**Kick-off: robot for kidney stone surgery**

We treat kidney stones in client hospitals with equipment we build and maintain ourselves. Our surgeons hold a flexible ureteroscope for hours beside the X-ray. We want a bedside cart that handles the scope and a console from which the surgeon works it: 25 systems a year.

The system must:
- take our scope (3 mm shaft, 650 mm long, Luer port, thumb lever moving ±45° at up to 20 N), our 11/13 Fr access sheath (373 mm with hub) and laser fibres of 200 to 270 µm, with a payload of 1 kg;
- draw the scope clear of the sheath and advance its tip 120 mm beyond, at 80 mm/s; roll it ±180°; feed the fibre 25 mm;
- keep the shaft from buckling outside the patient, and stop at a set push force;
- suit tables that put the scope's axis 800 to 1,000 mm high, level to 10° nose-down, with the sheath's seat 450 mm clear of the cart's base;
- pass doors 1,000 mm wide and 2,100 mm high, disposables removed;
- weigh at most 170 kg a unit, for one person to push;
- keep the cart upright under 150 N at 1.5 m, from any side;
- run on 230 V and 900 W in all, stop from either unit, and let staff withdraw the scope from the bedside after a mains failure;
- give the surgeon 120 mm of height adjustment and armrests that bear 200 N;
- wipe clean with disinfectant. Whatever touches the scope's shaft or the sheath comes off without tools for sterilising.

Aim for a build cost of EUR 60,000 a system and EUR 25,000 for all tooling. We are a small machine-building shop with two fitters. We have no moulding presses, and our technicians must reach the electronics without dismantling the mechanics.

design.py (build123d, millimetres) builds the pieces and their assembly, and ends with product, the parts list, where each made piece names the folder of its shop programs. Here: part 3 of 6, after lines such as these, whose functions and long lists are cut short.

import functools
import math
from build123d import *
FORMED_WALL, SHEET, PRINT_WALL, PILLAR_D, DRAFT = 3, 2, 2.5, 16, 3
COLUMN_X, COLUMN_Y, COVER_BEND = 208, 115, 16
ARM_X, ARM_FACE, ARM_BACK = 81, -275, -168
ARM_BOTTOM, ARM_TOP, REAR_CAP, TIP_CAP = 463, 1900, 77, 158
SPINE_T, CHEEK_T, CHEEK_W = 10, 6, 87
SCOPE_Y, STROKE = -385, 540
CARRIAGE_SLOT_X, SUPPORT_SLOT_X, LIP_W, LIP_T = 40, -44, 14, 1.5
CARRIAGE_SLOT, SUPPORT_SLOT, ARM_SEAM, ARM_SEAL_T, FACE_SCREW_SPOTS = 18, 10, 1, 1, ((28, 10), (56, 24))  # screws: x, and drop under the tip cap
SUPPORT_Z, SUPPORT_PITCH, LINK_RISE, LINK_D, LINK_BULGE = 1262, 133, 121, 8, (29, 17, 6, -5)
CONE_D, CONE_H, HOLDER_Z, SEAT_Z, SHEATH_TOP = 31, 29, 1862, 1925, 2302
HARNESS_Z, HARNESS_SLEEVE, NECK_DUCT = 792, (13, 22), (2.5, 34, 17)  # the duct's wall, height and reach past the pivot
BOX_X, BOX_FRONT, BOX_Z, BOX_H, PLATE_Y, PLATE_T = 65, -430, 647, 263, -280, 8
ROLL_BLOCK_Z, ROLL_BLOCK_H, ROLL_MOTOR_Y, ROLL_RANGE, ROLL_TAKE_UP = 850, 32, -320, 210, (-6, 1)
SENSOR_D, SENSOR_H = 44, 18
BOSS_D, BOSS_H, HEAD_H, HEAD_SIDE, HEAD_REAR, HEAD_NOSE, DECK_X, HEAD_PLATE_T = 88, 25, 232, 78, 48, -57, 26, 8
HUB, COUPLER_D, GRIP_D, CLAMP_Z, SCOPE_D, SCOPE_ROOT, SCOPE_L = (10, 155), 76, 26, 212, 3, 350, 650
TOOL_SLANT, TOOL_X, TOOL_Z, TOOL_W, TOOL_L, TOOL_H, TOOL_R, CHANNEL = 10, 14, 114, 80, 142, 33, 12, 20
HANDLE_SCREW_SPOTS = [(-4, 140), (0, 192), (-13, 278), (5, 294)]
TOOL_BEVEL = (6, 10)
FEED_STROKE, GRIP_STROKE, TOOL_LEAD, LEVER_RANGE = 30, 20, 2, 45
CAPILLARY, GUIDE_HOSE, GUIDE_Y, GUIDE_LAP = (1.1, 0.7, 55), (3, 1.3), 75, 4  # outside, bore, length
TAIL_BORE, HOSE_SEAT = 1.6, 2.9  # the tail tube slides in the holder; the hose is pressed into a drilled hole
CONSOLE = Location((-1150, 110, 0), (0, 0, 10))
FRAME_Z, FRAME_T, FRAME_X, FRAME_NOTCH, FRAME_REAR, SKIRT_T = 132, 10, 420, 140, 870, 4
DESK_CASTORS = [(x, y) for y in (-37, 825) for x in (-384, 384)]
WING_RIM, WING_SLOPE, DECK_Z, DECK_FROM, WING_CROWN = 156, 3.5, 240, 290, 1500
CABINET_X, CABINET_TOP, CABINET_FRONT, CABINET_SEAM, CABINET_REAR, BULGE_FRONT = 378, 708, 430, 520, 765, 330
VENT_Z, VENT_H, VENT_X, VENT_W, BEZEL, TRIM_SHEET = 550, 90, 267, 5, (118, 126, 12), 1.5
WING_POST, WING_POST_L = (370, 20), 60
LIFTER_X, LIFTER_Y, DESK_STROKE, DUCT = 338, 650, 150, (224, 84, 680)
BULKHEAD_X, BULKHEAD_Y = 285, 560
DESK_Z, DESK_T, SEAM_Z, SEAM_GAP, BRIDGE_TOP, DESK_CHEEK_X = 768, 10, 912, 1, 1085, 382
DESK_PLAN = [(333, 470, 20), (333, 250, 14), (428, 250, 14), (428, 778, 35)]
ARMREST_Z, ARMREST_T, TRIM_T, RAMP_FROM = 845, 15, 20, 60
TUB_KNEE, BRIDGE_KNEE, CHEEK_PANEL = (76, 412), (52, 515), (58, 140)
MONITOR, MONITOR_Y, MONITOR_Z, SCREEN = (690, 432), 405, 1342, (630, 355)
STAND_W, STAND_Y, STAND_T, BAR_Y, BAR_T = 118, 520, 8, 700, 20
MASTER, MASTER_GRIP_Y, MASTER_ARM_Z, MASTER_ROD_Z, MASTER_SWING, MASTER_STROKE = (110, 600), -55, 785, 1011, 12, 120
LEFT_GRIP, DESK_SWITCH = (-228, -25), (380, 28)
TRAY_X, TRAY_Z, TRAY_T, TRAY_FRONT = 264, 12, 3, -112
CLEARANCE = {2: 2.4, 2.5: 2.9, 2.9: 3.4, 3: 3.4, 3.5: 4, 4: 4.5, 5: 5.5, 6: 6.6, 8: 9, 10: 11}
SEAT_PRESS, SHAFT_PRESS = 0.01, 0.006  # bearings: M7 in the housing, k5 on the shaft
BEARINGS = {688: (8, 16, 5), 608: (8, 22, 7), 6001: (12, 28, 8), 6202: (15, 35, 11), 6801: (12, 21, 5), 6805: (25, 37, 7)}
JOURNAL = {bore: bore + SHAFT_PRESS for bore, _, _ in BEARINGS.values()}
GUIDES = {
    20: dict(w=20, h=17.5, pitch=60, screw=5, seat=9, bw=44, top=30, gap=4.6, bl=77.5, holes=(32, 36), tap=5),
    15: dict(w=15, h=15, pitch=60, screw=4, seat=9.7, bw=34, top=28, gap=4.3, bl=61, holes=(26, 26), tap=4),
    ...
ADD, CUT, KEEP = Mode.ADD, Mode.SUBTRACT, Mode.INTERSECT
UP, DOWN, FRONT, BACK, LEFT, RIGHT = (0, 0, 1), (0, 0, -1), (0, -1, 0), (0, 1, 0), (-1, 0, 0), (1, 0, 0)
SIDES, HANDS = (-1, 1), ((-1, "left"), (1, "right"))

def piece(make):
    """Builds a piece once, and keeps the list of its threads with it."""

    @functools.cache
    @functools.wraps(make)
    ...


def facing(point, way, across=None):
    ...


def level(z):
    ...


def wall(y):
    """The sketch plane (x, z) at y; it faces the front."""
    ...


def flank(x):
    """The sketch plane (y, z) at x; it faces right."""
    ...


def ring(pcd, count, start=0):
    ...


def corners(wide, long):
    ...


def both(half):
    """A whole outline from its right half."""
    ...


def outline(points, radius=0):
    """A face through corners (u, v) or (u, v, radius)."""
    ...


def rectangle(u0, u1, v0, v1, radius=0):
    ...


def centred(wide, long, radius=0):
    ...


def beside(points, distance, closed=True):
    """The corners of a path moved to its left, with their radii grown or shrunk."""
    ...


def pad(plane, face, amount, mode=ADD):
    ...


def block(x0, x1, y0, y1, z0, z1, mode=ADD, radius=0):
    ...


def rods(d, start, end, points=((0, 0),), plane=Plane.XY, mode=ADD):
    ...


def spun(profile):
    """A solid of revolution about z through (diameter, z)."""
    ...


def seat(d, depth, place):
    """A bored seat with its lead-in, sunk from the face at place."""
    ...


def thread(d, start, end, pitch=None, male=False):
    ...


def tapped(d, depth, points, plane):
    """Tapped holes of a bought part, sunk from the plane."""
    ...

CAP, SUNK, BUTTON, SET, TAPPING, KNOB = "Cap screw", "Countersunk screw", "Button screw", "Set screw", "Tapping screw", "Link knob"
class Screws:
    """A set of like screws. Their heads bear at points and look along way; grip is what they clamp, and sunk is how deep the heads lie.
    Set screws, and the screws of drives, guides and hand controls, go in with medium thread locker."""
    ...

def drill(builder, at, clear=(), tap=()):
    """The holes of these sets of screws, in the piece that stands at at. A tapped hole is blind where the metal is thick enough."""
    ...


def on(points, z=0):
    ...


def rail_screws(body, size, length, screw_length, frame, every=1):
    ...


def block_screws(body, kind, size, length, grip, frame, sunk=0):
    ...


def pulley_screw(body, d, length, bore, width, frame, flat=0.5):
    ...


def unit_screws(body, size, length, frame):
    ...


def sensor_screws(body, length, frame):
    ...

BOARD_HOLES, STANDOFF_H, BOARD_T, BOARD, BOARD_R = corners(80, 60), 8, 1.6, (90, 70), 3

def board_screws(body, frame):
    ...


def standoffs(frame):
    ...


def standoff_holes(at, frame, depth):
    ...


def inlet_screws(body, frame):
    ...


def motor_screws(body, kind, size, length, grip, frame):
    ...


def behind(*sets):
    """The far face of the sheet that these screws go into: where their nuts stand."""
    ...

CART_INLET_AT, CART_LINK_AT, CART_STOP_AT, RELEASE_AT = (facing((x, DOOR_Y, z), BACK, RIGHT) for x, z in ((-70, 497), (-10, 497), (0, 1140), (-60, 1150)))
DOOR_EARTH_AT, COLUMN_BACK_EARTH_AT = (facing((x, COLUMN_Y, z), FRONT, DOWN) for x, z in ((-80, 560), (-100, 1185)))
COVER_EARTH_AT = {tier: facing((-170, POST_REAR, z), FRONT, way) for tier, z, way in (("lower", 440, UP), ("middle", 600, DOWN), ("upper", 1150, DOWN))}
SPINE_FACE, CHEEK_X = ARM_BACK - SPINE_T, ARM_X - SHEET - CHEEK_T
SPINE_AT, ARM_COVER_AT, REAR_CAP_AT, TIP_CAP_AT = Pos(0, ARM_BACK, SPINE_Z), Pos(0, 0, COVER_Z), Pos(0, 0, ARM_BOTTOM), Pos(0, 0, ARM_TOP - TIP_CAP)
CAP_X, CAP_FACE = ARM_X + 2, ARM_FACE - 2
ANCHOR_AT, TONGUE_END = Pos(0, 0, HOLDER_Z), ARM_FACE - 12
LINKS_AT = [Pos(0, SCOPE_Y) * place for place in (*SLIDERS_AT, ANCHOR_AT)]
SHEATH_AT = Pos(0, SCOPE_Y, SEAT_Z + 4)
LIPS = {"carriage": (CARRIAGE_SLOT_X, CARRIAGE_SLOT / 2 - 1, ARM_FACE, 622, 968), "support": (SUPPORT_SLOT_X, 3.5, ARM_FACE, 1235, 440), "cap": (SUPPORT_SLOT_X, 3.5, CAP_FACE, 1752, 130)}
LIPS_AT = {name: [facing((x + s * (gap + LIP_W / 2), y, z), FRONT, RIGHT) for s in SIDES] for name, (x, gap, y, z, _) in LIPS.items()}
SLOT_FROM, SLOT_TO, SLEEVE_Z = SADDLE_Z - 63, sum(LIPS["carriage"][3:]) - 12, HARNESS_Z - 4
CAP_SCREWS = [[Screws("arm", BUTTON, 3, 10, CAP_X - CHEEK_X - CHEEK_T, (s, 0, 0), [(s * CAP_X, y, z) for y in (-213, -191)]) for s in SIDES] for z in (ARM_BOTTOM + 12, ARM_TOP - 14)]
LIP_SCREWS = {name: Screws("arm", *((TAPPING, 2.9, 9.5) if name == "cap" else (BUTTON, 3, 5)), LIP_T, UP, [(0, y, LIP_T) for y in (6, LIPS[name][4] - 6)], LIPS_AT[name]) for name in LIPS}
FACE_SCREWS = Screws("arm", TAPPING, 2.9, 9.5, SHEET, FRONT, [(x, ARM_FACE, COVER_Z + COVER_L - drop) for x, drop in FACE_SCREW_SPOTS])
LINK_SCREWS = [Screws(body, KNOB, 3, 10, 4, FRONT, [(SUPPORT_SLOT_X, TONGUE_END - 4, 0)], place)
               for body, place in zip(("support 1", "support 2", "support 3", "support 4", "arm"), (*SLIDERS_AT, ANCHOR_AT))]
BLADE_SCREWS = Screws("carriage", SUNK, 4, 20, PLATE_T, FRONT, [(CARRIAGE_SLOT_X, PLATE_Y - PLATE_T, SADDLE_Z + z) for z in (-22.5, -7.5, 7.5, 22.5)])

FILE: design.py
@piece
def make_arm_cap(tip):
    high, inner_x = TIP_CAP if tip else REAR_CAP, CHEEK_X + CHEEK_T
    with BuildPart() as cap:
        with BuildSketch():
            add(outline(both([(CAP_X, CAP_FACE, COVER_BEND + 4), (CAP_X, ARM_BACK + 3.5, 7)])))
        extrude(amount=high)
        fillet(cap.edges().group_by(Axis.Z)[-1 if tip else 0], 5)
        pad(level(0 if tip else 3.5), outline(both([(inner_x + 0.1, CAP_FACE + 4, COVER_BEND), (inner_x + 0.1, ARM_BACK + 0.5, 1)])), high - 3.5, CUT)
        if tip:
            for place in LIP_SCREWS["cap"].places:
                rods(8, -11.5, -LIP_T - 1, plane=Plane(TIP_CAP_AT.inverse() * place))
            pad(wall(CAP_FACE + 4), rectangle(SUPPORT_SLOT_X - SUPPORT_SLOT / 2, SUPPORT_SLOT_X + SUPPORT_SLOT / 2, -10, HOLDER_Z + 8 - (ARM_TOP - TIP_CAP), 3), 4, CUT)
            pad(wall(ARM_FACE + SHEET + 10), rectangle(FACE_SCREW_SPOTS[0][0] - 7, FACE_SCREW_SPOTS[1][0] + 6, -FACE_SCREW_SPOTS[1][1] - 8, 14, 4), 10)
        drill(cap, TIP_CAP_AT if tip else REAR_CAP_AT, CAP_SCREWS[tip], [LIP_SCREWS["cap"], FACE_SCREWS])
    return cap.part


@piece
def make_lip(name):
    """Bonded along its length; its end screws place it."""
    length = LIPS[name][4]
    with BuildPart() as lip:
        with BuildSketch():
            add(rectangle(-LIP_W / 2, LIP_W / 2, 0, length, 2))
            with Locations((0, length / 2)):
                SlotOverall(length - 28, 2, 90, mode=CUT)
        extrude(amount=LIP_T)
        drill(lip, LIPS_AT[name][0], [LIP_SCREWS[name]])
    return lip.part


def link_arm(points, d):
    """A round arm that sweeps from the tongue's boss through the points."""
    with BuildPart() as arm:
        with BuildLine() as path:
            Spline(*points)
        with BuildSketch(Plane(points[0], z_dir=path.line % 0)):
            Circle(d / 2)
        sweep(path=path.line)
    return arm.part


def link_boss(d):
    """A boss keyed on a slider's tongue."""
    end = TONGUE_END - SCOPE_Y
    rods(d, -7.5, 4, [(SUPPORT_SLOT_X, 0)], wall(end))
    block(SUPPORT_SLOT_X - 3.15, SUPPORT_SLOT_X + 3.15, end, end + 12, -4.15, 4.15, CUT)


@piece
def make_link(k):
    """Built about the scope's axis. It sweeps along the arm's face and then stands out to its cone; the four sweep differently wide, so that they nest."""
    bulge, start = LINK_BULGE[k], TONGUE_END - SCOPE_Y
    with BuildPart() as link:
        add(link_arm([(SUPPORT_SLOT_X + 5, start + 0.5, 1), (bulge / 2 - 22, start, 12), (bulge - 7, start - 1, 36), (bulge, start - 5, 62), (0.65 * bulge, 70, 98),
                      (0.25 * bulge, 34, LINK_RISE - 3), (0.1 * bulge, 12.5, LINK_RISE + 2)], LINK_D))
        add(spun([(0, LINK_RISE - 1), (CONE_D, LINK_RISE - 1), (CONE_D, LINK_RISE + 5), (CONE_D - 4, LINK_RISE + 5), (6.5, LINK_RISE + CONE_H), (0, LINK_RISE + CONE_H)]))
        add(spun([(0, LINK_RISE - 2), (CONE_D - 8, LINK_RISE - 2), (3.8, LINK_RISE + CONE_H - 6), (3.8, LINK_RISE + CONE_H), (0, LINK_RISE + CONE_H)]), mode=CUT)
        link_boss(14)
        drill(link, LINKS_AT[k], [LINK_SCREWS[k]])
    return link.part


@piece
def make_sheath_holder():
    start, rise = TONGUE_END - SCOPE_Y, SEAT_Z - HOLDER_Z
    with BuildPart() as holder:
        add(link_arm([(SUPPORT_SLOT_X, start + 6, 13), (SUPPORT_SLOT_X - 1, 60, 13.5), (SUPPORT_SLOT_X, 22, 23), (-36, 4, 48), (-15, 0, rise + 7)], 13))
        add(spun([(0, rise), (42, rise), (46, rise + 3), (46, rise + 14), (30, rise + 15), (28, rise + 34), (0, rise + 34)]))
        block(6, 20, -9, 9, rise + 13, rise + 34, radius=3)
        rods(5, 13, 20, [(0, rise + 25)], flank(0), CUT)
        rods(4.5, 0, 13, [(0, rise + 25)], flank(0), CUT)
        add(spun([(0, rise), (14, rise), (14, rise + 4), (18.4, rise + 4), (18.4, rise + 34), (0, rise + 34)]), mode=CUT)
        pad(wall(start + 7.5), rectangle(SUPPORT_SLOT_X - 5.5, SUPPORT_SLOT_X + 5.5, 5, 12), 11.5)
        link_boss(17)
        drill(holder, LINKS_AT[4], [LINK_SCREWS[4]])
    return holder.part


@piece
def make_sheath():
    """11/13 Fr access sheath with its funnel hub."""
    top = SHEATH_TOP - SHEATH_AT.position.Z
    with BuildPart() as sheath:
        add(spun([(13, 0), (18, 0), (18, 32), (22, 33), (22, 40), (7, 50), (4.33, 54), (4.33, top), (3.67, top), (3.67, 30)]))
    return sheath.part


# ================================================================ carriage and roll drive
CARRIAGE_AT, PLATE_FACE, BOX_WALL = Pos(0, PLATE_Y, BOX_Z), PLATE_Y - PLATE_T, 3
# Gearmotors: diameter, length, pilot, bolt circle, screw, number of screws, shaft.
ROLL_MOTOR, LEVER_MOTOR, TOOL_MOTOR = (32, 125, 16, 26, 3, 4, 6), (36, 38, 16, 26, 3, 4, 6), (16, 38, 7, 12, 2, 2, 4)
ROLL_AT = Pos(0, SCOPE_Y, ROLL_BLOCK_Z)
ROLL_BEARINGS_AT = [ROLL_AT, ROLL_AT * Pos(0, 0, ROLL_BLOCK_H - BEARINGS[6805][2])]
ROLL_SPACER_AT, ROLL_SPACER_H, ROLL_BLOCK_X = ROLL_AT * Pos(0, 0, BEARINGS[6805][2]), ROLL_BLOCK_H - 2 * BEARINGS[6805][2], 27
ROLL_PULLEY_W, ROLL_SPAN, ROLL_TOP, MOTOR_WEB = 13, ROLL_MOTOR_Y - SCOPE_Y, 56, 5
ROLL_PULLEY_AT = ROLL_AT * Pos(0, 0, ROLL_BLOCK_H + 2)
ROLL_MOTOR_AT = ROLL_AT * Pos(0, ROLL_SPAN, ROLL_BLOCK_H - MOTOR_WEB)
ROLL_PINION_AT = ROLL_PULLEY_AT * Pos(0, ROLL_SPAN)
ROLL_PLATE_L, ROLL_PLATE_HOLES = 44, corners(44, 18)
ROLL_BELT_AT = ROLL_PULLEY_AT * Pos(0, 0, ROLL_PULLEY_W / 2) * Rot(0, 0, 90)
ROLL_RING_AT, ROLL_NUT_AT, ROLL_READER_AT = ROLL_AT * Pos(0, 0, -7), ROLL_AT * Pos(0, 0, -14), ROLL_AT * facing((0, 27, 0), DOWN, LEFT)
SENSOR_AT, SENSOR_PCD = ROLL_AT * Pos(0, 0, ROLL_TOP), 34
SMALL_DRIVE = (24, 56, 46)
SMALL_DRIVES_AT = [facing((s * 47, PLATE_FACE, 850), FRONT, RIGHT) for s in SIDES]
TOOL_BOARD_AT = facing((0, PLATE_FACE - STANDOFF_H, 705), FRONT, RIGHT)
HARNESS_BUSH_AT = facing((CARRIAGE_SLOT_X, PLATE_FACE, SLEEVE_Z), FRONT, RIGHT)
BOX_LID_AT, BOX_SLOT = Pos(0, SCOPE_Y, BOX_Z + BOX_H), SENSOR_D + 2

ROLL_BLOCK_SCREWS = Screws("carriage", SUNK, 4, 20, PLATE_T, BACK, [(s * 21, PLATE_Y, ROLL_BLOCK_Z + z) for s in SIDES for z in (7, 20)])
ROLL_SPACER_SCREWS = [Screws("carriage", CAP, 3, 12, 8.5, (s, 0, 0), [(s * ROLL_BLOCK_X, 0, ROLL_BLOCK_H / 2)], ROLL_AT) for s in SIDES]
ROLL_MOTOR_SCREWS = motor_screws("carriage", SUNK, ROLL_MOTOR, 10, MOTOR_WEB, ROLL_MOTOR_AT)
ROLL_PLATE_SCREWS = Screws("carriage", CAP, 3, 10, MOTOR_WEB, UP, on(ROLL_PLATE_HOLES, MOTOR_WEB), ROLL_MOTOR_AT)
ROLL_READER_SCREWS = sensor_screws("carriage", 12, ROLL_READER_AT)
ROLL_PINION_SCREW = pulley_screw("roll rotor", 4, 5, 6, ROLL_PULLEY_W, ROLL_PINION_AT)
ROLL_PULLEY_SCREW = pulley_screw("head", 4, 8, 28, ROLL_PULLEY_W, ROLL_PULLEY_AT, 0)
SMALL_DRIVE_SCREWS = unit_screws("carriage", SMALL_DRIVE, 8, SMALL_DRIVES_AT)
TOOL_BOARD_SCREWS = board_screws("carriage", TOOL_BOARD_AT)
BOX_SCREWS = [Screws("carriage", BUTTON, 3, 10, BOX_WALL, (s, 0, 0), [(s * BOX_X, PLATE_Y - PLATE_T / 2, BOX_Z + z) for z in (18, 200)]) for s in SIDES]
BOX_LID_SCREWS = Screws("carriage", SUNK, 3, 10, BOX_WALL + 0.5, UP, [(s * 14, PLATE_Y - PLATE_T / 2 - SCOPE_Y, 0) for s in SIDES], BOX_LID_AT)
SENSOR_SCREWS = Screws("head", CAP, 3, 12, 6, UP, on(ring(SENSOR_PCD, 4), 6), SENSOR_AT, SENSOR_H - 6)


def sleeve_outline(grow):
    wide, long = (size + 2 * grow for size in HARNESS_SLEEVE)
    return centred(wide, long, wide / 2 - 0.5)


@piece
def make_harness_bush():
    """A hard sleeve that carries the harness through the arm's slot, clear of its edges."""
    deep = ARM_FACE + SHEET + ARM_SEAL_T + 2 - PLATE_FACE
    with BuildPart() as bush:
        pad(level(-deep), sleeve_outline(0), deep)
        pad(level(0), sleeve_outline(2), 2)
        pad(level(-deep), sleeve_outline(-2.2), deep + 2, CUT)
        fillet(bush.faces().sort_by(Axis.Z)[0].inner_wires()[0].edges(), 1)
    return bush.part


@piece
def make_carriage_plate():
    half = BOX_X - BOX_WALL - 0.1
    with BuildPart() as plate:
        with BuildSketch(wall(0)):
            add(rectangle(-half, half, BOX_WALL + 0.5, BOX_H - BOX_WALL - 0.5, 5))
        extrude(amount=PLATE_T)
        pad(Plane(CARRIAGE_AT.inverse() * HARNESS_BUSH_AT), sleeve_outline(0.2), -PLATE_T, CUT)
        standoff_holes(CARRIAGE_AT, TOOL_BOARD_AT, PLATE_T)
        drill(plate, CARRIAGE_AT, [BLADE_SCREWS, ROLL_BLOCK_SCREWS], [SMALL_DRIVE_SCREWS, *BOX_SCREWS, BOX_LID_SCREWS])
    return plate.part


@piece
def make_roll_block():
    """One bore takes both bearings and the spacer between them. The motor's plate slides on its step."""
    with BuildPart() as housing:
        with BuildSketch():
            add(outline(both([(ROLL_BLOCK_X, -26, 22), (ROLL_BLOCK_X, PLATE_FACE - SCOPE_Y)])))
        extrude(amount=ROLL_BLOCK_H)
        bore = BEARINGS[6805][1] - SEAT_PRESS
        add(spun([(0, 0), (bore + 1, 0), (bore, 0.5), (bore, ROLL_BLOCK_H - 0.5), (bore + 1, ROLL_BLOCK_H), (0, ROLL_BLOCK_H)]), mode=CUT)
        block(-ROLL_BLOCK_X, ROLL_BLOCK_X, ROLL_SPAN - ROLL_PLATE_L / 2 + ROLL_TAKE_UP[0] - 1, PLATE_FACE - SCOPE_Y, ROLL_BLOCK_H - MOTOR_WEB, ROLL_BLOCK_H, CUT)
        with BuildSketch():
            with Locations((0, ROLL_SPAN + sum(ROLL_TAKE_UP) / 2)):
                SlotCenterToCenter(ROLL_TAKE_UP[1] - ROLL_TAKE_UP[0], ROLL_MOTOR[0] + 1, 90)
        extrude(amount=ROLL_BLOCK_H, mode=CUT)
        rods(CLEARANCE[3], -ROLL_BLOCK_X, ROLL_BLOCK_X, [(0, ROLL_BLOCK_H / 2)], flank(0), CUT)
        drill(housing, ROLL_AT, ROLL_SPACER_SCREWS, [ROLL_BLOCK_SCREWS, ROLL_READER_SCREWS, ROLL_PLATE_SCREWS])
    return housing.part


@piece
def make_roll_motor_plate():
    """Slides in far enough for the belt to pass the flanges, and back to tension it."""
    with BuildPart() as plate:
        with BuildSketch():
            RectangleRounded(2 * ROLL_BLOCK_X, ROLL_PLATE_L, 4)
            with Locations(*[(x, y - sum(ROLL_TAKE_UP) / 2) for x, y in ROLL_PLATE_HOLES]):
                SlotCenterToCenter(ROLL_TAKE_UP[1] - ROLL_TAKE_UP[0], CLEARANCE[3], 90, mode=CUT)
            Circle(ROLL_MOTOR[2] / 2 + 0.1, mode=CUT)
        extrude(amount=MOTOR_WEB)
        drill(plate, ROLL_MOTOR_AT, [ROLL_MOTOR_SCREWS])
    return plate.part


ROLL_SPACER_PROFILE = [(33, 0), (36, 0), (36.95, 0.5), (36.95, ROLL_SPACER_H - 0.5), (36, ROLL_SPACER_H), (33, ROLL_SPACER_H), (30, ROLL_SPACER_H - 1.5), (30, 1.5)]


@piece
def make_roll_spacer():
    """The shoulder of both outer rings: the lock nut preloads them against it, and its two screws take the thrust into the block."""
    with BuildPart() as spacer:
        add(spun(ROLL_SPACER_PROFILE))
        drill(spacer, ROLL_SPACER_AT, tap=ROLL_SPACER_SCREWS)
    return spacer.part


ROLL_PROFILE = [(17, -15), (22.6, -15), (25, -13.8), (25, -6), (JOURNAL[25], -4), (JOURNAL[25], ROLL_BLOCK_H), (27, ROLL_BLOCK_H), (27.97, ROLL_BLOCK_H + 0.5), (27.97, ROLL_TOP - 9),
                (SENSOR_D - 1, ROLL_TOP - 9), (SENSOR_D, ROLL_TOP - 8.5), (SENSOR_D, ROLL_TOP - 0.5), (SENSOR_D - 1, ROLL_TOP), (17, ROLL_TOP), (16, ROLL_TOP - 0.5), (16, -14.5)]


@piece
def make_roll_shaft():
    with BuildPart() as shaft:
        add(spun(ROLL_PROFILE))
        thread(25, (0, 0, -15), (0, 0, -6), 1, male=True)
        drill(shaft, ROLL_AT, tap=[SENSOR_SCREWS])
    return shaft.part


@piece
def make_carriage_housing():
    """Its top is slotted to the back, so that it slides off under the head and leaves all plugs in reach."""
    deep = PLATE_Y + 1 - BOX_FRONT
    with BuildPart() as housing:
        for inset, mode in ((0, ADD), (BOX_WALL, CUT)):
            with BuildPart(mode=Mode.PRIVATE) as box:
                block(inset - BOX_X, BOX_X - inset, 1 - deep + inset, 1, inset, BOX_H - inset)
                fillet([e for e in box.edges() if e.center().Y < 0], 7 - inset)
            add(box.part, mode=mode)
        rods(BOX_SLOT, BOX_H - 5, BOX_H, [(0, SCOPE_Y - PLATE_Y)], mode=CUT)
        block(-BOX_SLOT / 2, BOX_SLOT / 2, SCOPE_Y - PLATE_Y, 1, BOX_H - 5, BOX_H, CUT)
        drill(housing, CARRIAGE_AT, BOX_SCREWS)
    return housing.part


@piece
def make_carriage_lid():
    """Stays on the carriage and closes the housing's slot; its ledges run under the joints."""
    rear, half = PLATE_Y + 1 - SCOPE_Y, BOX_SLOT / 2 - 0.25
    with BuildPart() as lid:
        block(-half, half, 9, rear, -BOX_WALL - 0.5, 0)
        block(-half - 4, half + 4, 1, PLATE_FACE - SCOPE_Y - 0.5, -BOX_WALL - 2.3, -BOX_WALL - 0.3)
        rods(BOX_SLOT, -BOX_WALL - 3, 0, mode=CUT)
        drill(lid, BOX_LID_AT, [BOX_LID_SCREWS])
    return lid.part


@piece
def make_force_sensor():
    with BuildPart() as sensor:
        add(spun([(14, 0), (SENSOR_D, 0), (SENSOR_D, SENSOR_H), (15.9, SENSOR_H), (15.9, SENSOR_H + 2), (14, SENSOR_H + 2)]))
        tapped(3, 8, ring(SENSOR_PCD, 4, 45), level(SENSOR_H))
        drill(sensor, SENSOR_AT, [SENSOR_SCREWS])
    return sensor.part

@piece
def make_v_ring():
    with BuildPart() as seal:
        add(spun([(SENSOR_D - 1, 3), (SENSOR_D + 9, -0.8), (SENSOR_D + 10, 0), (SENSOR_D + 4, 3.6), (SENSOR_D + 10, 4), (SENSOR_D + 10, 8), (SENSOR_D - 1, 8)]))
    return seal.part


# ================================================================ head
HEAD_AT = Pos(0, SCOPE_Y, BOX_Z + BOX_H)
BOSS_FLOOR, SLANT = ROLL_BLOCK_Z + ROLL_TOP + SENSOR_H - BOX_Z - BOX_H, math.radians(TOOL_SLANT)
PLATE_X = DECK_X + 3
PLATE_BACK = PLATE_X + HEAD_PLATE_T


def nose(z):
    """y of the head's slanted front at height z."""
    return HEAD_NOSE + z * math.tan(SLANT)


HEAD_OUTLINE = [(nose(BOSS_H), BOSS_H), (HEAD_REAR, BOSS_H), (HEAD_REAR, HEAD_H - 32, 25), (HEAD_REAR - 22, HEAD_H, 14), (nose(HEAD_H), HEAD_H, 14)]
HUMP_OUTLINE = [(nose(BOSS_H), BOSS_H), (HEAD_REAR, BOSS_H), (HEAD_REAR, 74, 14), (16, 80, 10), (2, 108, 16), (nose(108), 108, 14)]
LEVER_MOTOR_AT = HEAD_AT * facing((PLATE_BACK, *HUB), LEFT, FRONT)
HUB_AT = HEAD_AT * Pos(0, *HUB)
CLAMP_AT = HEAD_AT * Pos(-GRIP_D / 2, 0, CLAMP_Z)
CLAMP_KNOBS_AT = [CLAMP_AT * facing((-5, s * 18.5, 0), LEFT) for s in SIDES]
TOOL_BASE_T, TOOL_AXIS_X, TOOL_AXIS_Z, TOOL_DECK = 4, 25, 20, GUIDES[7]["top"] + 3
TOOL_AT = HEAD_AT * facing((TOOL_X, nose(TOOL_Z), TOOL_Z), (0, -math.cos(SLANT), math.sin(SLANT)), RIGHT) * Pos(0, 0, TOOL_BASE_T)
TOOL_RAIL_AT, TOOL_RAIL_L = TOOL_AT * Pos(0, -65), 100
FEED_AT, GRIP_AT = TOOL_AT * Pos(0, -8), TOOL_AT * Pos(0, -33)
FEED_MOTOR_AT = TOOL_AT * facing((-TOOL_AXIS_X, -27, TOOL_AXIS_Z), BACK, RIGHT)
GRIP_MOTOR_AT = TOOL_AT * facing((TOOL_AXIS_X, -16, TOOL_AXIS_Z), FRONT, LEFT)
FEED_NUT_AT, GRIP_NUT_AT = FEED_AT * Pos(-TOOL_AXIS_X, -4, TOOL_DECK), GRIP_AT * Pos(TOOL_AXIS_X, 0, TOOL_DECK)
TOOL_HOUSINGS_AT = [TOOL_AT * Rot(0, 0, a) for a in (0, 180)]
FIBRE_HOLDER_AT, FIBRE_Z, FIBRE_BORE, FIBRE_D, KNOB_Y, KNOB_BOSS = FEED_AT * Pos(0, 0, TOOL_DECK + 5), 11, 1.2, 0.4, 26, 18
FIBRE_KNOB_AT = FIBRE_HOLDER_AT * Pos(0, KNOB_Y, FIBRE_Z - FIBRE_BORE / 2 + FIBRE_D + 8)
FIBRE_LINE = TOOL_DECK + 5 + FIBRE_Z
RIB_W, RIB_H, RIB_L, RIB_END, RIB_PLAY = 3, 2, 32, 42, 0.2  # a rib on the bracket's floor keeps the holder in line with its tubes
WIRE_BOSS = TOOL_DECK + 5 + KNOB_BOSS
WIRE_KNOB_AT = GRIP_AT * Pos(0, 0, FIBRE_LINE - FIBRE_BORE / 2 + CAPILLARY[0] + 8)
# The first tube is bonded in the holder's nose and slides in the guide hose; the second is clamped in the wire driver and slides in the holder's tail. So no fibre or wire is pushed across open air.
CAPILLARIES_AT = [TOOL_AT * facing((0, GUIDE_Y + GUIDE_LAP - CAPILLARY[2], FIBRE_LINE), BACK), GRIP_AT * facing((0, -9.5, FIBRE_LINE - (FIBRE_BORE - CAPILLARY[0]) / 2), BACK)]
PORT, PORT_L = facing((0, -12, 282), (0, -1, -1)), 20  # the scope's working port, in the head
COLLARS_AT = [GRIP_MOTOR_AT * Pos(0, 0, GRIP_STROKE + 22), FEED_MOTOR_AT * Pos(0, 0, FEED_STROKE + 20)]

BOSS_SCREWS = Screws("head", SUNK, 3, 16, BOSS_H - BOSS_FLOOR, UP, on(ring(SENSOR_PCD, 4, 45), BOSS_H), HEAD_AT)
HEAD_PLATE_SCREWS = Screws("head", CAP, 4, 20, BOSS_H - BOSS_FLOOR, DOWN, [(PLATE_X + HEAD_PLATE_T / 2, y, BOSS_FLOOR) for y in (-10, 10)], HEAD_AT)
LEVER_MOTOR_SCREWS = motor_screws("head", SUNK, LEVER_MOTOR, 12, HEAD_PLATE_T, LEVER_MOTOR_AT)
SHELL_SCREWS = Screws("head", CAP, 3, 10, 4, RIGHT, [(PLATE_BACK + 4, nose(z) + 17, z) for z in (76, 128, 186)], HEAD_AT, HEAD_SIDE - PLATE_BACK - 4)
HOOD_SCREWS = Screws("head", SUNK, 3, 10, 3, LEFT, [(DECK_X, 33, 105), (DECK_X, 10, 128)], HEAD_AT)
COUPLER_SCREWS = Screws("head", CAP, 3, 16, PLATE_X - 19, LEFT, [(19, 4, z) for z in (CLAMP_Z - 5, CLAMP_Z + 5)], HEAD_AT, 6)
FORK_SCREW = Screws("lever", SET, 3, 4, 0, FRONT, [(22, -6.5, 0)], HUB_AT, sunk=2)
TOOL_BASE_SCREWS = Screws("head", SUNK, 3, 12, TOOL_BASE_T, UP, [(PLATE_X + HEAD_PLATE_T / 2 - TOOL_X, y, 0) for y in (-47, -15, 45)], TOOL_AT)
TOOL_RAIL_SCREWS = rail_screws("head", 7, TOOL_RAIL_L, 6, TOOL_RAIL_AT, 2)
FEED_STAND_SCREWS = Screws("head", CAP, 2, 6, 1.8, BACK, [(s * 7.5, TOOL_AXIS_Z + 1.8, 2.5) for s in SIDES], FEED_MOTOR_AT, TOOL_BASE_T - 1.8)
GRIP_STAND_SCREWS = Screws("feed", CAP, 2, 6, 3, BACK, [(s * 7.5, TOOL_AXIS_Z - TOOL_DECK + 3, 2.5) for s in SIDES], GRIP_MOTOR_AT)
FEED_MOTOR_SCREWS = motor_screws("head", CAP, TOOL_MOTOR, 8, 5, FEED_MOTOR_AT)
GRIP_MOTOR_SCREWS = motor_screws("feed", CAP, TOOL_MOTOR, 8, 5, GRIP_MOTOR_AT)
FEED_SCREWS = block_screws("feed", CAP, 7, 8, 5.5, FEED_AT, 2.5)
GRIP_SCREWS = block_screws("grip", CAP, 7, 8, 5.5, GRIP_AT, 15.5)
FEED_NUT_SCREWS = Screws("feed", CAP, 2, 16, 13, UP, [(s * 5.5, 0, 13) for s in SIDES], FEED_NUT_AT)
GRIP_NUT_SCREWS = Screws("grip", CAP, 2, 16, 13, UP, [(s * 5.5, 0, 13) for s in SIDES], GRIP_NUT_AT)
TOOL_HOUSING_SCREWS = [Screws("head", CAP, 2, 8, PRINT_WALL, (0, s, 0), [(x, s * TOOL_L / 2, -TOOL_BASE_T / 2) for x in (-22, 22)], TOOL_AT) for s in SIDES]
GUIDE_POST_SCREWS = Screws("head", CAP, 2, 8, 4, UP, [(s * 5, GUIDE_Y - 15, 4) for s in SIDES], TOOL_AT)

BOSS_PROFILE = [(BOSS_D - 6, 2), (BOSS_D - 1, 2), (BOSS_D, 2.5), (BOSS_D, BOSS_H - 1), (BOSS_D - 2, BOSS_H), (16, BOSS_H), (16, BOSS_FLOOR + 0.5), (17, BOSS_FLOOR), (BOSS_D - 6, BOSS_FLOOR)]


@piece
def make_roll_boss():
    with BuildPart() as boss:
        add(spun(BOSS_PROFILE))
        add(facing((0, -BOSS_D / 2, BOSS_FLOOR + 3), FRONT) * spun([(0, 0), (3, 0), (3, -2), (0, -2.9)]), mode=CUT)  # marks the roll's zero
        drill(boss, HEAD_AT, [BOSS_SCREWS, HEAD_PLATE_SCREWS])
    return boss.part


@piece
def make_head_plate():
    """Its front pad lies in the slanted face and carries the tool drive."""
    inner = beside(HEAD_OUTLINE, 3.2)
    with BuildPart() as plate:
        with BuildSketch(flank(PLATE_X)):
            add(outline([(-20, BOSS_H), (20, BOSS_H), (20, 34, 4), (inner[1][0], 50, 8), *inner[2:], (nose(172) + 3.4, 172, 4), (nose(166), 166), (nose(60), 60), (-20, 40, 8)]))
            add(rectangle(-8, 28, 52, 88, 10), mode=CUT)
        extrude(amount=HEAD_PLATE_T)
        seat(LEVER_MOTOR[2], HEAD_PLATE_T, facing((PLATE_BACK, *HUB), RIGHT))
        drill(plate, HEAD_AT, [LEVER_MOTOR_SCREWS], [HEAD_PLATE_SCREWS, SHELL_SCREWS, HOOD_SCREWS, COUPLER_SCREWS, TOOL_BASE_SCREWS])
    return plate.part


def pod(points, x0, x1, radius, inset):
    """A body across x whose far side, x1, is rounded except along its foot."""
    with BuildPart() as body:
        pad(flank(x0), outline(beside(points, inset)), x1 - x0 - math.copysign(inset, x1 - x0))
        fillet([e for e in body.edges().group_by(Axis.X)[-1 if x1 > x0 else 0] if e.center().Z > BOSS_H + inset + 1], radius - inset)
    return body.part


@piece
def make_head_shell():
    with BuildPart() as shell:
        add(pod(HEAD_OUTLINE, PLATE_X, HEAD_SIDE, 12, 0))
        add(pod(HEAD_OUTLINE, PLATE_X, HEAD_SIDE, 12, PRINT_WALL), mode=CUT)
        rods(10, PLATE_BACK, HEAD_SIDE - 1, [(p.position.Y - SCOPE_Y, p.position.Z - BOX_Z - BOX_H) for p in SHELL_SCREWS.places], flank(0))
        block(PLATE_X, PLATE_BACK + 0.3, -20.4, 20.4, BOSS_H, BOSS_H + 3, CUT)
        block(PLATE_X, PLATE_BACK + 0.3, -60, -20, 54, 173, CUT)
        drill(shell, HEAD_AT, [SHELL_SCREWS])
    return shell.part


@piece
def make_head_hood():
    with BuildPart() as hood:
        pad(flank(DECK_X), outline(HEAD_OUTLINE), PLATE_X - DECK_X)
        add(pod(HUMP_OUTLINE, DECK_X, -36, 12, 0))
        add(pod(HUMP_OUTLINE, PLATE_X, -36, 12, PRINT_WALL), mode=CUT)
        rods(16, BOSS_H, BOSS_H + 3, mode=CUT)
        rods(20, DECK_X, PLATE_X, [HUB], flank(0), CUT)
        rods(9, -10, 0, [(-TOOL_AXIS_X, -42)], Plane(HEAD_AT.inverse() * TOOL_AT), CUT)
        drill(hood, HEAD_AT, [HOOD_SCREWS, COUPLER_SCREWS])
    return hood.part


def sector(inner, outer, half_angle, radius):
    """A window about +u between two radii, with round corners."""
    with BuildSketch(mode=Mode.PRIVATE) as window:
        Circle(outer)
        Circle(inner, mode=CUT)
        add(outline([(0, 0), *[(3 * outer * math.cos(math.radians(a)), 3 * outer * math.sin(math.radians(a))) for a in (-half_angle, 0, half_angle)]]), mode=KEEP)
        fillet(window.vertices().filter_by(lambda v: abs(v.Y) > 1), radius)
    return window.face()


@piece
def make_scope_coupler():
    """Built about the lever's hub. The window's ends stop the fork."""
    face, y, z = GRIP_D / 2 + 1, -HUB[0], CLAMP_Z - HUB[1]
    with BuildPart() as coupler:
        rods(COUPLER_D, face, DECK_X, plane=flank(0))
        pad(flank(face), outline([(y - 23, 10), (y + 23, 10), (y + 23, z + 14, 4), (y - 23, z + 14, 4)]), DECK_X - face)
        pad(flank(0.5 - GRIP_D / 2), rectangle(y - 23, y + 23, z - 10, z + 10), GRIP_D + 1)
        block(-GRIP_D, GRIP_D / 2, y - GRIP_D / 2 - 0.1, y + GRIP_D / 2 + 0.1, z - 10, z + 10, CUT)
        fillet([e for e in coupler.edges().filter_by(Axis.X) if 15 < e.center().Z < 38 and e.center().X > face], 6)
        rods(COUPLER_D - 5, face + 3, DECK_X, plane=flank(0), mode=CUT)
        pad(flank(face), sector(23, COUPLER_D / 2 - 2.5, LEVER_RANGE + 22, 3.5), 3, CUT)
        tapped(4, DECK_X + GRIP_D / 2 - 0.5, [(y + s * 18.5, z) for s in SIDES], flank(DECK_X))
        drill(coupler, HUB_AT, [COUPLER_SCREWS])
    return coupler.part


@piece
def make_scope_clamp():
    """A swing latch: half a turn of the thumb screws frees it, and it swings off one about the other."""
    half = CLEARANCE[4] / 2
    with BuildPart() as clamp:
        with BuildSketch(flank(-5)):
            RectangleRounded(52, 18, 5)
            with Locations((-18.5, 0), (18.5, 0)):
                Circle(half, mode=CUT)
            add(outline([(18.5 - half, 0), (17 - half, -10), (18.5 + half, -10), (18.5 + half, 0)]), mode=CUT)
        extrude(amount=5)
    return clamp.part


@piece
def make_lever_fork():
    with BuildPart() as fork:
        with BuildSketch(flank(18)):
            add(outline([(-7, -8, 6), (33, -8, 2), (33, 8, 2), (-7, 8, 6)]))
            Circle(3, mode=CUT)
        extrude(amount=7.5)
        for s in SIDES:
            pad(flank(0), rectangle(25, 33, *sorted((s * 3.9, s * 8)), 2), 18)
        drill(fork, HUB_AT, tap=[FORK_SCREW])
    return fork.part


@piece
def make_scope_handle():
    """A single-use digital ureteroscope: body with its screws' recesses, working port, cable boss and strain relief."""
    with BuildPart() as scope:
        pad(flank(-14), outline([(-4, 121, 8), (30, 140, 18), (30, 172, 17), (10, 180, 8), (10, 198, 7), (-10, 198, 7), (-8, 172, 8), (-22, 150, 8)]), 28)
        fillet([e for e in scope.edges() if abs(e.center().X) > 13], 6)
        pad(flank(-2), Pos(*HUB) * sector(12, 30, LEVER_RANGE + 16, 1), 4, CUT)
        rods(GRIP_D, 186, 262)
        for z, y, half_x, half_y in ((258, 0, 12, 12), (272, -3, 14, 21), (290, -1, 14, 20), (312, 0, 10, 13), (330, 0, 6, 7)):
            with BuildSketch(level(z)):
                with Locations((0, y)):
                    Ellipse(half_x, half_y)
        loft()
        add(PORT * spun([(0, 0), (7, 0), (7, PORT_L), (0, PORT_L)]))
        add(PORT * spun([(0, 2), (1.2, 2), (1.2, PORT_L - 8), (3.82, PORT_L - 8), (4.3, PORT_L), (0, PORT_L)]), mode=CUT)  # 6% Luer socket
        add(facing((0, 10, 282), (0, 1, 1.5)) * spun([(0, 0), (10, 0), (7, 22), (0, 22)]))
        add(spun([(0, 328), (11, 328), (4, SCOPE_ROOT), (0, SCOPE_ROOT)]))
        rods(4, -15, -9, HANDLE_SCREW_SPOTS, flank(0), CUT)
    return scope.part


@piece
def make_scope_shaft():
    with BuildPart() as shaft:
        rods(SCOPE_D, SCOPE_ROOT, SCOPE_ROOT + SCOPE_L)
    return shaft.part


@piece
def make_scope_lever():
    with BuildPart() as lever:
        block(-1.8, 1.8, 12.2, 26, -2, 2)
        pad(flank(-7), rectangle(25, 33, -3.5, 3.5, 2), 17)
    return lever.part


@piece
def make_tool_base():
    with BuildPart() as base:
        with BuildSketch():
            RectangleRounded(TOOL_W - 2 * PRINT_WALL - 0.6, TOOL_L - 2 * PRINT_WALL - 0.2, TOOL_R - 2)
            with Locations((-TOOL_AXIS_X, -42)):
                Circle(4.5, mode=CUT)
        extrude(amount=-TOOL_BASE_T)
        drill(base, TOOL_AT, [TOOL_BASE_SCREWS, FEED_STAND_SCREWS], [TOOL_RAIL_SCREWS, *TOOL_HOUSING_SCREWS, GUIDE_POST_SCREWS])
    return base.part


@piece
def make_tool_motor_stand(feed):
    with BuildPart() as stand:
        with BuildSketch():
            add(outline(both([(10, -7.5, 3), (10, TOOL_AXIS_Z - (0 if feed else TOOL_DECK))])))
            Circle(TOOL_MOTOR[2] / 2, mode=CUT)
        extrude(amount=5)
        drill(stand, *((FEED_MOTOR_AT, [FEED_MOTOR_SCREWS], [FEED_STAND_SCREWS]) if feed else (GRIP_MOTOR_AT, [GRIP_MOTOR_SCREWS], [GRIP_STAND_SCREWS])))
    return stand.part


@piece
def make_lead_screw(length):
    with BuildPart() as screw:
        rods(TOOL_MOTOR[6], -9.9, length)
    return screw.part


@piece
def make_screw_collar():
    with BuildPart() as collar:
        add(spun([(TOOL_MOTOR[6], 0), (8, 0), (8, 2), (TOOL_MOTOR[6], 2)]))
    return collar.part


@piece
def make_lead_nut():
    with BuildPart() as nut:
        block(-8, 8, -5, 5, 0, 13, radius=1)
        rods(TOOL_MOTOR[6] + 0.1, -5, 5, [(0, TOOL_AXIS_Z - TOOL_DECK)], wall(0), CUT)
        rods(CLEARANCE[2], 0, 13, [(-5.5, 0), (5.5, 0)], mode=CUT)
    return nut.part


@piece
def make_feed_carriage():
    with BuildPart() as carriage:
        with BuildSketch(level(TOOL_DECK - 3)):
            add(outline([(-34, -10), (-9, -10), (-9, -14), (36, -14), (36, 8), (9, 8), (9, 38), (-9, 38), (-9, 2), (-34, 2)], 2))
        extrude(amount=3)
        drill(carriage, FEED_AT, [FEED_SCREWS, GRIP_STAND_SCREWS], [FEED_NUT_SCREWS])
    return carriage.part


@piece
def make_grip_carriage():
    with BuildPart() as carriage:
        with BuildSketch(level(TOOL_DECK - 3)):
            add(outline([(-9, -8), (9, -8), (12, -5), (34, -5), (34, 5), (12, 5), (9, 8), (-9, 8)], 2))
        extrude(amount=3)
        drill(carriage, GRIP_AT, [GRIP_SCREWS], [GRIP_NUT_SCREWS])
    return carriage.part


@piece
def make_tool_bracket():
    """A fixed hook in front and a springy catch behind take the holder's grooves."""
    with BuildPart() as bracket:
        with BuildSketch(flank(-9)):
            add(outline([(-9.4, 0), (52, 0), (52, 13), (49, 13), (47.2, 10.6), (47.2, 10.2), (48.1, 10.2), (48.1, 5), (-7, 5), (-7, 2), (-8.1, 2), (-8.1, 14.2), (-7.2, 14.2), (-7.2, 14.6),
                         (-8.1, 17), (-8.1, 20), (-9.4, 20)]).moved(Pos(0, TOOL_DECK)))
        extrude(amount=18)
        block(-1, 1, -10, -7, TOOL_DECK + 15, TOOL_DECK + 20, CUT)
        pad(wall(RIB_END), Pos(0, TOOL_DECK + 5) * outline(both([(RIB_W / 2, 0), (RIB_W / 2, RIB_H - 0.8), (RIB_W / 2 - 0.5, RIB_H)])), RIB_L)
        drill(bracket, FEED_AT, [FEED_SCREWS])
    return bracket.part


@piece
def make_fibre_holder():
    """The knob's soft tip presses a fibre of 200 to 270 micrometres onto the floor of the bore.
    A basket comes in a holder of the same shape, with its sheath bonded in the nose tube and its wire crimped in the tail tube, so that nothing pinches the sheath."""
    with BuildPart() as holder:
        block(-8, 8, -8, 48, 0, 13, radius=2)
        block(-9, 9, -8, -7, 9, 12.5, CUT)
        block(-9, 9, 47, 48, 5, 9, CUT)
        block(-9, 9, 36, 37.5, 9, 13, CUT)
        block(-RIB_W / 2 - RIB_PLAY, RIB_W / 2 + RIB_PLAY, -8, 48, 0, RIB_H + RIB_PLAY, CUT)
        rods(10, 13, KNOB_BOSS, [(0, KNOB_Y)])
        rods(FIBRE_BORE, -48, 8, [(0, FIBRE_Z)], wall(0), CUT)
        rods(TAIL_BORE, 4 - KNOB_Y, 8, [(0, FIBRE_Z)], wall(0), CUT)
        rods(5.1, KNOB_BOSS - 6, KNOB_BOSS, [(0, KNOB_Y)], mode=CUT)
        rods(CLEARANCE[4], FIBRE_Z - FIBRE_BORE / 2 - 0.05, KNOB_BOSS, [(0, KNOB_Y)], mode=CUT)
    return holder.part


@piece
def make_fibre_knob():
    with BuildPart() as knob:
        with BuildSketch():
            Circle(5)
            with PolarLocations(5.2, 10):
                Circle(0.8, mode=CUT)
        extrude(amount=11)
        rods(6, 4, 11, mode=CUT)
        rods(4, -8, 0)
        thread(4, (0, 0, 0), (0, 0, -7), male=True)
    return knob.part


@piece
def make_wire_driver():
    """Its knob clamps the stiff tube in which a basket's wire ends."""
    with BuildPart() as driver:
        with BuildSketch(level(TOOL_DECK)):
            RectangleRounded(18.6, 15, 1.5)
        extrude(amount=18)
        rods(9, TOOL_DECK + 18, WIRE_BOSS)
        rods(FIBRE_BORE, -8, 8, [(0, FIBRE_LINE)], wall(0), CUT)
        rods(5.1, WIRE_BOSS - 6, WIRE_BOSS, mode=CUT)
        rods(CLEARANCE[4], FIBRE_LINE - FIBRE_BORE / 2 - 0.05, WIRE_BOSS, mode=CUT)
        drill(driver, GRIP_AT, [GRIP_SCREWS])
    return driver.part


@piece
def make_capillary():
    outside, bore, length = CAPILLARY
    with BuildPart() as tube:
        add(spun([(bore, 0), (outside, 0), (outside, length), (bore, length)]))
    return tube.part


@piece
def make_guide_post():
    """Holds the guide hose in line with the fibre holder."""
    with BuildPart() as post:
        block(-8, 8, GUIDE_Y - 20, GUIDE_Y + 8, 0, 4, radius=3)
        block(-3, 3, GUIDE_Y, GUIDE_Y + 8, 4, FIBRE_LINE)
        rods(8, -GUIDE_Y - 16, -GUIDE_Y, [(0, FIBRE_LINE)], wall(0))
        rods(HOSE_SEAT, -GUIDE_Y - 16, -GUIDE_Y, [(0, FIBRE_LINE)], wall(0), CUT)
        drill(post, TOOL_AT, [GUIDE_POST_SCREWS])
    return post.part


def guide_bend():
    """The guide hose's middle line in the head, from where the nose tube's stroke ends to the Luer plug."""
    start, end = Plane(HEAD_AT.inverse() * TOOL_AT * facing((0, GUIDE_Y + GUIDE_LAP + FEED_STROKE + 1, FIBRE_LINE), BACK)), Plane(PORT * Pos(0, 0, PORT_L + 3))
    return Edge.make_bezier(start.origin, start.origin + start.z_dir * 16, end.origin + end.z_dir * 16, end.origin)


@piece
def make_guide_hose():
    """Leads the fibre or basket from the tool drive into the scope's working port."""
    outside, bore = GUIDE_HOSE
    bend = guide_bend()
    mouth = Plane(bend @ 0, z_dir=bend % 0)
    with BuildPart() as hose:
        with BuildSketch(mouth):
            Circle(outside / 2)
            Circle(bore / 2, mode=CUT)
        sweep(path=bend)
        add(Location(mouth) * spun([(bore, 0), (outside, 0), (outside, -GUIDE_LAP - FEED_STROKE - 1), (bore, -GUIDE_LAP - FEED_STROKE - 1)]))
        add(PORT * spun([(bore, PORT_L - 7), (3.91, PORT_L - 7), (4.33, PORT_L), (4.33, PORT_L + 0.5), (6.5, PORT_L + 0.5), (6.5, PORT_L + 3), (bore, PORT_L + 3)]))  # 6% Luer plug
    return hose.part


@piece
def make_tool_housing():
    """Bevelled toward the channel, so that fingers reach the holder."""
    with BuildPart() as housing:
        for inset, mode in ((0, ADD), (PRINT_WALL, CUT)):
            with BuildPart(mode=Mode.PRIVATE) as box:
                block(CHANNEL / 2 + inset, TOOL_W / 2 - inset, inset - TOOL_L / 2, TOOL_L / 2 - inset, -TOOL_BASE_T - 1, TOOL_H - inset)
                fillet([e for e in box.edges() if e.center().Z > -TOOL_BASE_T and e.center().X > TOOL_AXIS_X - 1], TOOL_R - inset)
                split(bisect_by=Plane((CHANNEL / 2, 0, TOOL_H - TOOL_BEVEL[1]), z_dir=(-TOOL_BEVEL[1], 0, TOOL_BEVEL[0])).offset(-inset), keep=Keep.BOTTOM)
                if mode == ADD:
                    pad(level(11), outline([(CHANNEL / 2, -TOOL_L / 2 - 1), *[(TOOL_W / 2 + 1, s * (TOOL_L / 2 + 1), TOOL_R + 1) for s in SIDES], (CHANNEL / 2, TOOL_L / 2 + 1)]), 6)
            add(box.part, mode=mode)
        block(0, TOOL_W, -TOOL_L, TOOL_L, -10, 0.2 - TOOL_BASE_T, CUT)
        block(0, CHANNEL / 2 + PRINT_WALL, PRINT_WALL - TOOL_L / 2, TOOL_L / 2 - PRINT_WALL, -10, TOOL_DECK + 1, CUT)
        drill(housing, TOOL_AT, TOOL_HOUSING_SCREWS)
    return housing.part


# ================================================================ console (its own frame, placed by CONSOLE)
LEAN = math.tan(math.radians(DRAFT))
FRAME_TOP, DESK_TOP, BEAM_Z = FRAME_Z + FRAME_T, DESK_Z + DESK_T, BRIDGE_TOP - FORMED_WALL - DESK_T


def at_console(x=0, y=0, z=0):
    return CONSOLE * Pos(x, y, z)


FRAME_AT, WINGS_AT = at_console(z=FRAME_Z), at_console(z=WING_RIM) * Rot(WING_SLOPE, 0, 0)
DESK_FORKS = [at_console(*p) * Rot(0, 0, 90) for p in DESK_CASTORS]
SKIRTS_AT = [at_console(s * (FRAME_X - 8), 0, FRAME_TOP) for s in SIDES]
FASCIAS_AT = [at_console(0, y, FRAME_TOP) for y in (FRAME_NOTCH + 12, FRAME_REAR - 6)]
DECK_PILLARS, DECK_PILLAR_L = [(x, y) for x in (-325, 325) for y in (490, 735)], DECK_Z - FORMED_WALL - FRAME_TOP
WING_POSTS_AT = [at_console(s * WING_POST[0], WING_POST[1], FRAME_TOP) for s in SIDES]
TRAY_AT, TRAY_TOP = at_console(z=TRAY_Z), TRAY_Z + TRAY_T
GUSSETS_AT = [at_console(s * (TRAY_X - 6), 0, TRAY_TOP) for s in SIDES]
DIVIDER_AT = at_console(-8, 40, TRAY_TOP)
# Foot switches: width, length, height at the toe.
CLUTCH, LASER_PEDAL = (165, 215, 72), (120, 170, 26)
PEDALS_AT = {CLUTCH: at_console(-160, TRAY_FRONT + 16, TRAY_TOP), LASER_PEDAL: at_console(150, TRAY_FRONT + 40, TRAY_TOP)}
LIFTERS_AT = [at_console(s * LIFTER_X, LIFTER_Y, FRAME_TOP) for s in SIDES]
LIFTER_HOLES = corners(36, 54)
BULKHEAD_AT, BULKHEAD_H = at_console(0, BULKHEAD_Y, FRAME_TOP), CABINET_TOP - 3 - FRAME_TOP
COMPUTER, CONSOLE_SUPPLY, COLUMN_CONTROL = (260, 210, 100), (100, 160, 45), (90, 110, 40, 6)
COLUMN_CONTROL_AT = CONSOLE * facing((190, BULKHEAD_Y + SHEET / 2, 330), BACK, RIGHT)
COMPUTER_AT = CONSOLE * facing((0, BULKHEAD_Y - SHEET / 2, 400), FRONT, RIGHT)
CONSOLE_SUPPLY_AT = CONSOLE * facing((-190, BULKHEAD_Y + SHEET / 2, 380), BACK, RIGHT)
INPUT_BOARD_AT = CONSOLE * facing((190, BULKHEAD_Y + SHEET / 2 + STANDOFF_H, 500), BACK, RIGHT)
FANS_AT, FAN_HOLES = [CONSOLE * facing((s * 85, BULKHEAD_Y - SHEET / 2, 590), FRONT, RIGHT) for s in SIDES], corners(71.5, 71.5)
SHELL_AT, CABINET_H, BULGE_DROP = at_console(0, CABINET_SEAM, DECK_Z), CABINET_TOP - DECK_Z, 110
SHELL_BOSSES, SHELL_BOSS_L = [(x, z) for x in (-265, 265) for z in (450, 660)], BULKHEAD_Y - SHEET / 2 - CABINET_FRONT - FORMED_WALL
SHELL_BOSSES_AT = [CONSOLE * facing((x, BULKHEAD_Y - SHEET / 2, z), FRONT) for x, z in SHELL_BOSSES]
LID_AT = at_console(0, CABINET_SEAM, CABINET_TOP - 3)
DESK_INLET_AT, DESK_LINK_AT, VIDEO_AT, LASER_AT = (CONSOLE * facing((x, CABINET_REAR, 310), BACK, RIGHT) for x in (-190, 190, 60, 125))
BEZELS_AT = [CONSOLE * facing((s * VENT_X, CABINET_FRONT, VENT_Z), FRONT, RIGHT) for s in SIDES]
TUB_SLOPE = [Vector(DESK_CHEEK_X, y, z) for y, z in ((DESK_PLAN[1][1], SEAM_Z - TUB_KNEE[0]), (TUB_KNEE[1], DESK_Z - FORMED_WALL))]
CHEEK_PANELS_AT = [CONSOLE * facing((s * (DESK_CHEEK_X - 1.5), *tuple((TUB_SLOPE[0] + TUB_SLOPE[1]) / 2)[1:]), (TUB_SLOPE[1] - TUB_SLOPE[0]).cross(Vector(RIGHT)), RIGHT) for s in SIDES]
DESK_STOP_AT = CONSOLE * facing((38 * LEAN - DESK_PLAN[2][0], 320, SEAM_Z + 38), (-1, 0, LEAN), BACK)  # on the bridge's left flank, by the surgeon's hand
BACK_EARTH_AT, BULKHEAD_EARTH_AT = CONSOLE * facing((-240, CABINET_REAR - SHEET, 330), FRONT, UP), CONSOLE * facing((-262, BULKHEAD_Y + SHEET / 2, 330), BACK, UP)
MAINS_EARTH_AT = BULKHEAD_EARTH_AT * Pos(-50, 0)  # the inlet's earth has this stud to itself
BULKHEAD_WINDOW, BULKHEAD_WINDOWS_AT = (80, 90, 15), [BULKHEAD_AT * facing((s * 190, SHEET / 2, 475), BACK, RIGHT) for s in SIDES]
DESK_AT, SEAM_AT, BEAM_AT = at_console(0, LIFTER_Y, DESK_Z), at_console(z=SEAM_Z), at_console(0, LIFTER_Y, BEAM_Z)
DESK_CHEEKS_AT = [at_console(s * DESK_CHEEK_X, 0, DESK_TOP) for s in SIDES]
DUCT_AT = at_console(0, DUCT[2], DESK_Z)
ARMREST_AT, TRIM_AT, PAD_AT = (at_console(z=z) for z in (ARMREST_Z, ARMREST_Z + ARMREST_T, ARMREST_Z + ARMREST_T + TRIM_T))
STAND_AT, BAR_AT, MONITOR_AT = at_console(0, STAND_Y, BRIDGE_TOP), at_console(0, BAR_Y, BRIDGE_TOP), at_console(0, MONITOR_Y, MONITOR_Z)
MASTER_AT, MASTER_ARM_T, MASTER_D = at_console(*MASTER, DESK_TOP), 20, 26
MASTER_ARM_AT, MASTER_L = at_console(*MASTER, MASTER_ARM_Z), BEAM_Z - DESK_TOP
MASTER_BEARINGS_AT = [MASTER_AT * Pos(0, 0, z) for z in (-BEARINGS[6001][2], MASTER_L)]
ANVIL_HOLE = 24  # through beam, desk plate and tub, for the sleeves that back the inner rings while the shaft is pressed in
YAW_RING_AT, YAW_READER_AT = MASTER_AT * facing((0, 0, MASTER_L - 1), DOWN), MASTER_AT * facing((0, 27, MASTER_L), DOWN, LEFT)
YAW_STOPS_AT = [MASTER_AT * Rot(0, 0, s * MASTER_SWING) * Pos(s * 22, -98, -DESK_T) for s in SIDES]
MASTER_RAIL_L, MASTER_BLOCK_AT = MASTER_STROKE + 65, at_console(MASTER[0], MASTER_GRIP_Y, MASTER_ARM_Z + MASTER_ARM_T)
MASTER_RAIL_AT = MASTER_BLOCK_AT * Pos(0, -32.5)
SLIDE_STOPS_AT = [MASTER_BLOCK_AT * Pos(10.5, y, -12) for y in (-24.5, MASTER_STROKE + 24.5)]
MASTER_DECK, READER_LEDGE = GUIDES[12]["top"] + 16, -1
SPINDLE_AT = MASTER_BLOCK_AT * Pos(0, 0, MASTER_DECK)
GRIP_L = MASTER_ROD_Z - 18 - SPINDLE_AT.position.Z
GRIP_BEARINGS_AT = [SPINDLE_AT * Pos(0, 0, z) for z in (2, GRIP_L - 6)]
TWIST_RING_AT, TWIST_READER_AT = SPINDLE_AT * Pos(0, 0, 2), SPINDLE_AT * Pos(0, 27)
SLIDE_READER_AT = MASTER_BLOCK_AT * facing((-27, 0, READER_LEDGE), DOWN, FRONT)
KNUCKLE_AT = SPINDLE_AT * Pos(0, 0, GRIP_L + 18)
ROD_D, ROD_L, SLEEVE_D, SLEEVE_L = 12, 300, 22, 392
ROD_AT, SLEEVE_AT = KNUCKLE_AT * facing((0, -20, 0), BACK), CONSOLE * facing((MASTER[0], MASTER[1] - MASTER_D / 2, MASTER_ROD_Z), FRONT)
LEFT_GRIP_AT = at_console(*LEFT_GRIP, ARMREST_Z)
DESK_SWITCH_AT = CONSOLE * facing((*DESK_SWITCH, ARMREST_Z), DOWN)
GRIP_BUTTONS_AT = [LEFT_GRIP_AT * facing((x, -8, z), FRONT) for x, z in ((4, 166), (22, 175))]
TRIGGER_AT = LEFT_GRIP_AT * facing((24, 0, 100), RIGHT)

DECK_PILLAR_SCREWS = Screws("console", CAP, 5, 20, FRAME_T, DOWN, on(DECK_PILLARS, FRAME_Z), CONSOLE)
WING_POST_SCREWS = Screws("console", CAP, 5, 20, FRAME_T, DOWN, [(0, 0, -FRAME_T)], WING_POSTS_AT)
DECK_SCREWS = Screws("console", BUTTON, 5, 12, FORMED_WALL, UP, on(DECK_PILLARS, DECK_Z), CONSOLE)
TRAY_SCREWS = Screws("console", CAP, 6, 12, TRAY_T, DOWN, [(x, FRAME_NOTCH + 36, FRAME_Z - TRAY_T) for x in (-220, -75, 75, 220)], CONSOLE)
PEDAL_SCREWS = {size: Screws("console", BUTTON, 4, 8, TRAY_T, DOWN, [(0, y, -TRAY_T) for y in (40, size[1] - 40)], place) for size, place in PEDALS_AT.items()}
LIFTER_SCREWS = Screws("console", CAP, 8, 25, FRAME_T, DOWN, on(LIFTER_HOLES, -FRAME_T), LIFTERS_AT)
BULKHEAD_SCREWS = Screws("console", CAP, 5, 10, SHEET, UP, [(x, -32, SHEET) for x in (-240, -160, 160, 240)], BULKHEAD_AT)
COMPUTER_SCREWS = [unit_screws("console", COMPUTER, 6, COMPUTER_AT), unit_screws("console", CONSOLE_SUPPLY, 6, CONSOLE_SUPPLY_AT), unit_screws("console", COLUMN_CONTROL, 6, COLUMN_CONTROL_AT)]
INPUT_BOARD_SCREWS = board_screws("console", INPUT_BOARD_AT)
FAN_SCREWS = Screws("console", CAP, 4, 35, 25 + SHEET, UP, on(FAN_HOLES[::3], 25), FANS_AT)
FAN_NUTS_AT = [fan * facing((*hole, -SHEET), DOWN) for fan in FANS_AT for hole in FAN_HOLES[::3]]
SHELL_BOSS_SCREWS = Screws("console", BUTTON, 5, 12, SHEET, DOWN, [(0, 0, -SHEET)], SHELL_BOSSES_AT)
LID_SCREWS = Screws("console", BUTTON, 4, 8, 3, UP, [(x, 32, BULKHEAD_H + 3) for x in (-200, -60, 60, 200)], BULKHEAD_AT)
REAR_COVER_SCREWS = [Screws("console", BUTTON, 4, 8, SHEET, (s, 0, 0), [(s * CABINET_X, LIFTER_Y, z) for z in (280, 480)], CONSOLE) for s in SIDES]
DESK_INLET_SCREWS = inlet_screws("console", DESK_INLET_AT)
BULKHEAD_NUTS_AT = behind(*COMPUTER_SCREWS) + [place * facing((0, 0, -SHEET), DOWN) for place in standoffs(INPUT_BOARD_AT)]
EARTH_STUDS_AT = [DOOR_EARTH_AT, *COVER_EARTH_AT.values(), COLUMN_BACK_EARTH_AT, BACK_EARTH_AT, BULKHEAD_EARTH_AT, MAINS_EARTH_AT]
RING_NUTS_AT = [place * facing((0, 0, -FORMED_WALL if place is DESK_STOP_AT else -SHEET), DOWN) for place in (CART_LINK_AT, CART_STOP_AT, DESK_LINK_AT, DESK_STOP_AT, RELEASE_AT, VIDEO_AT, LASER_AT)]
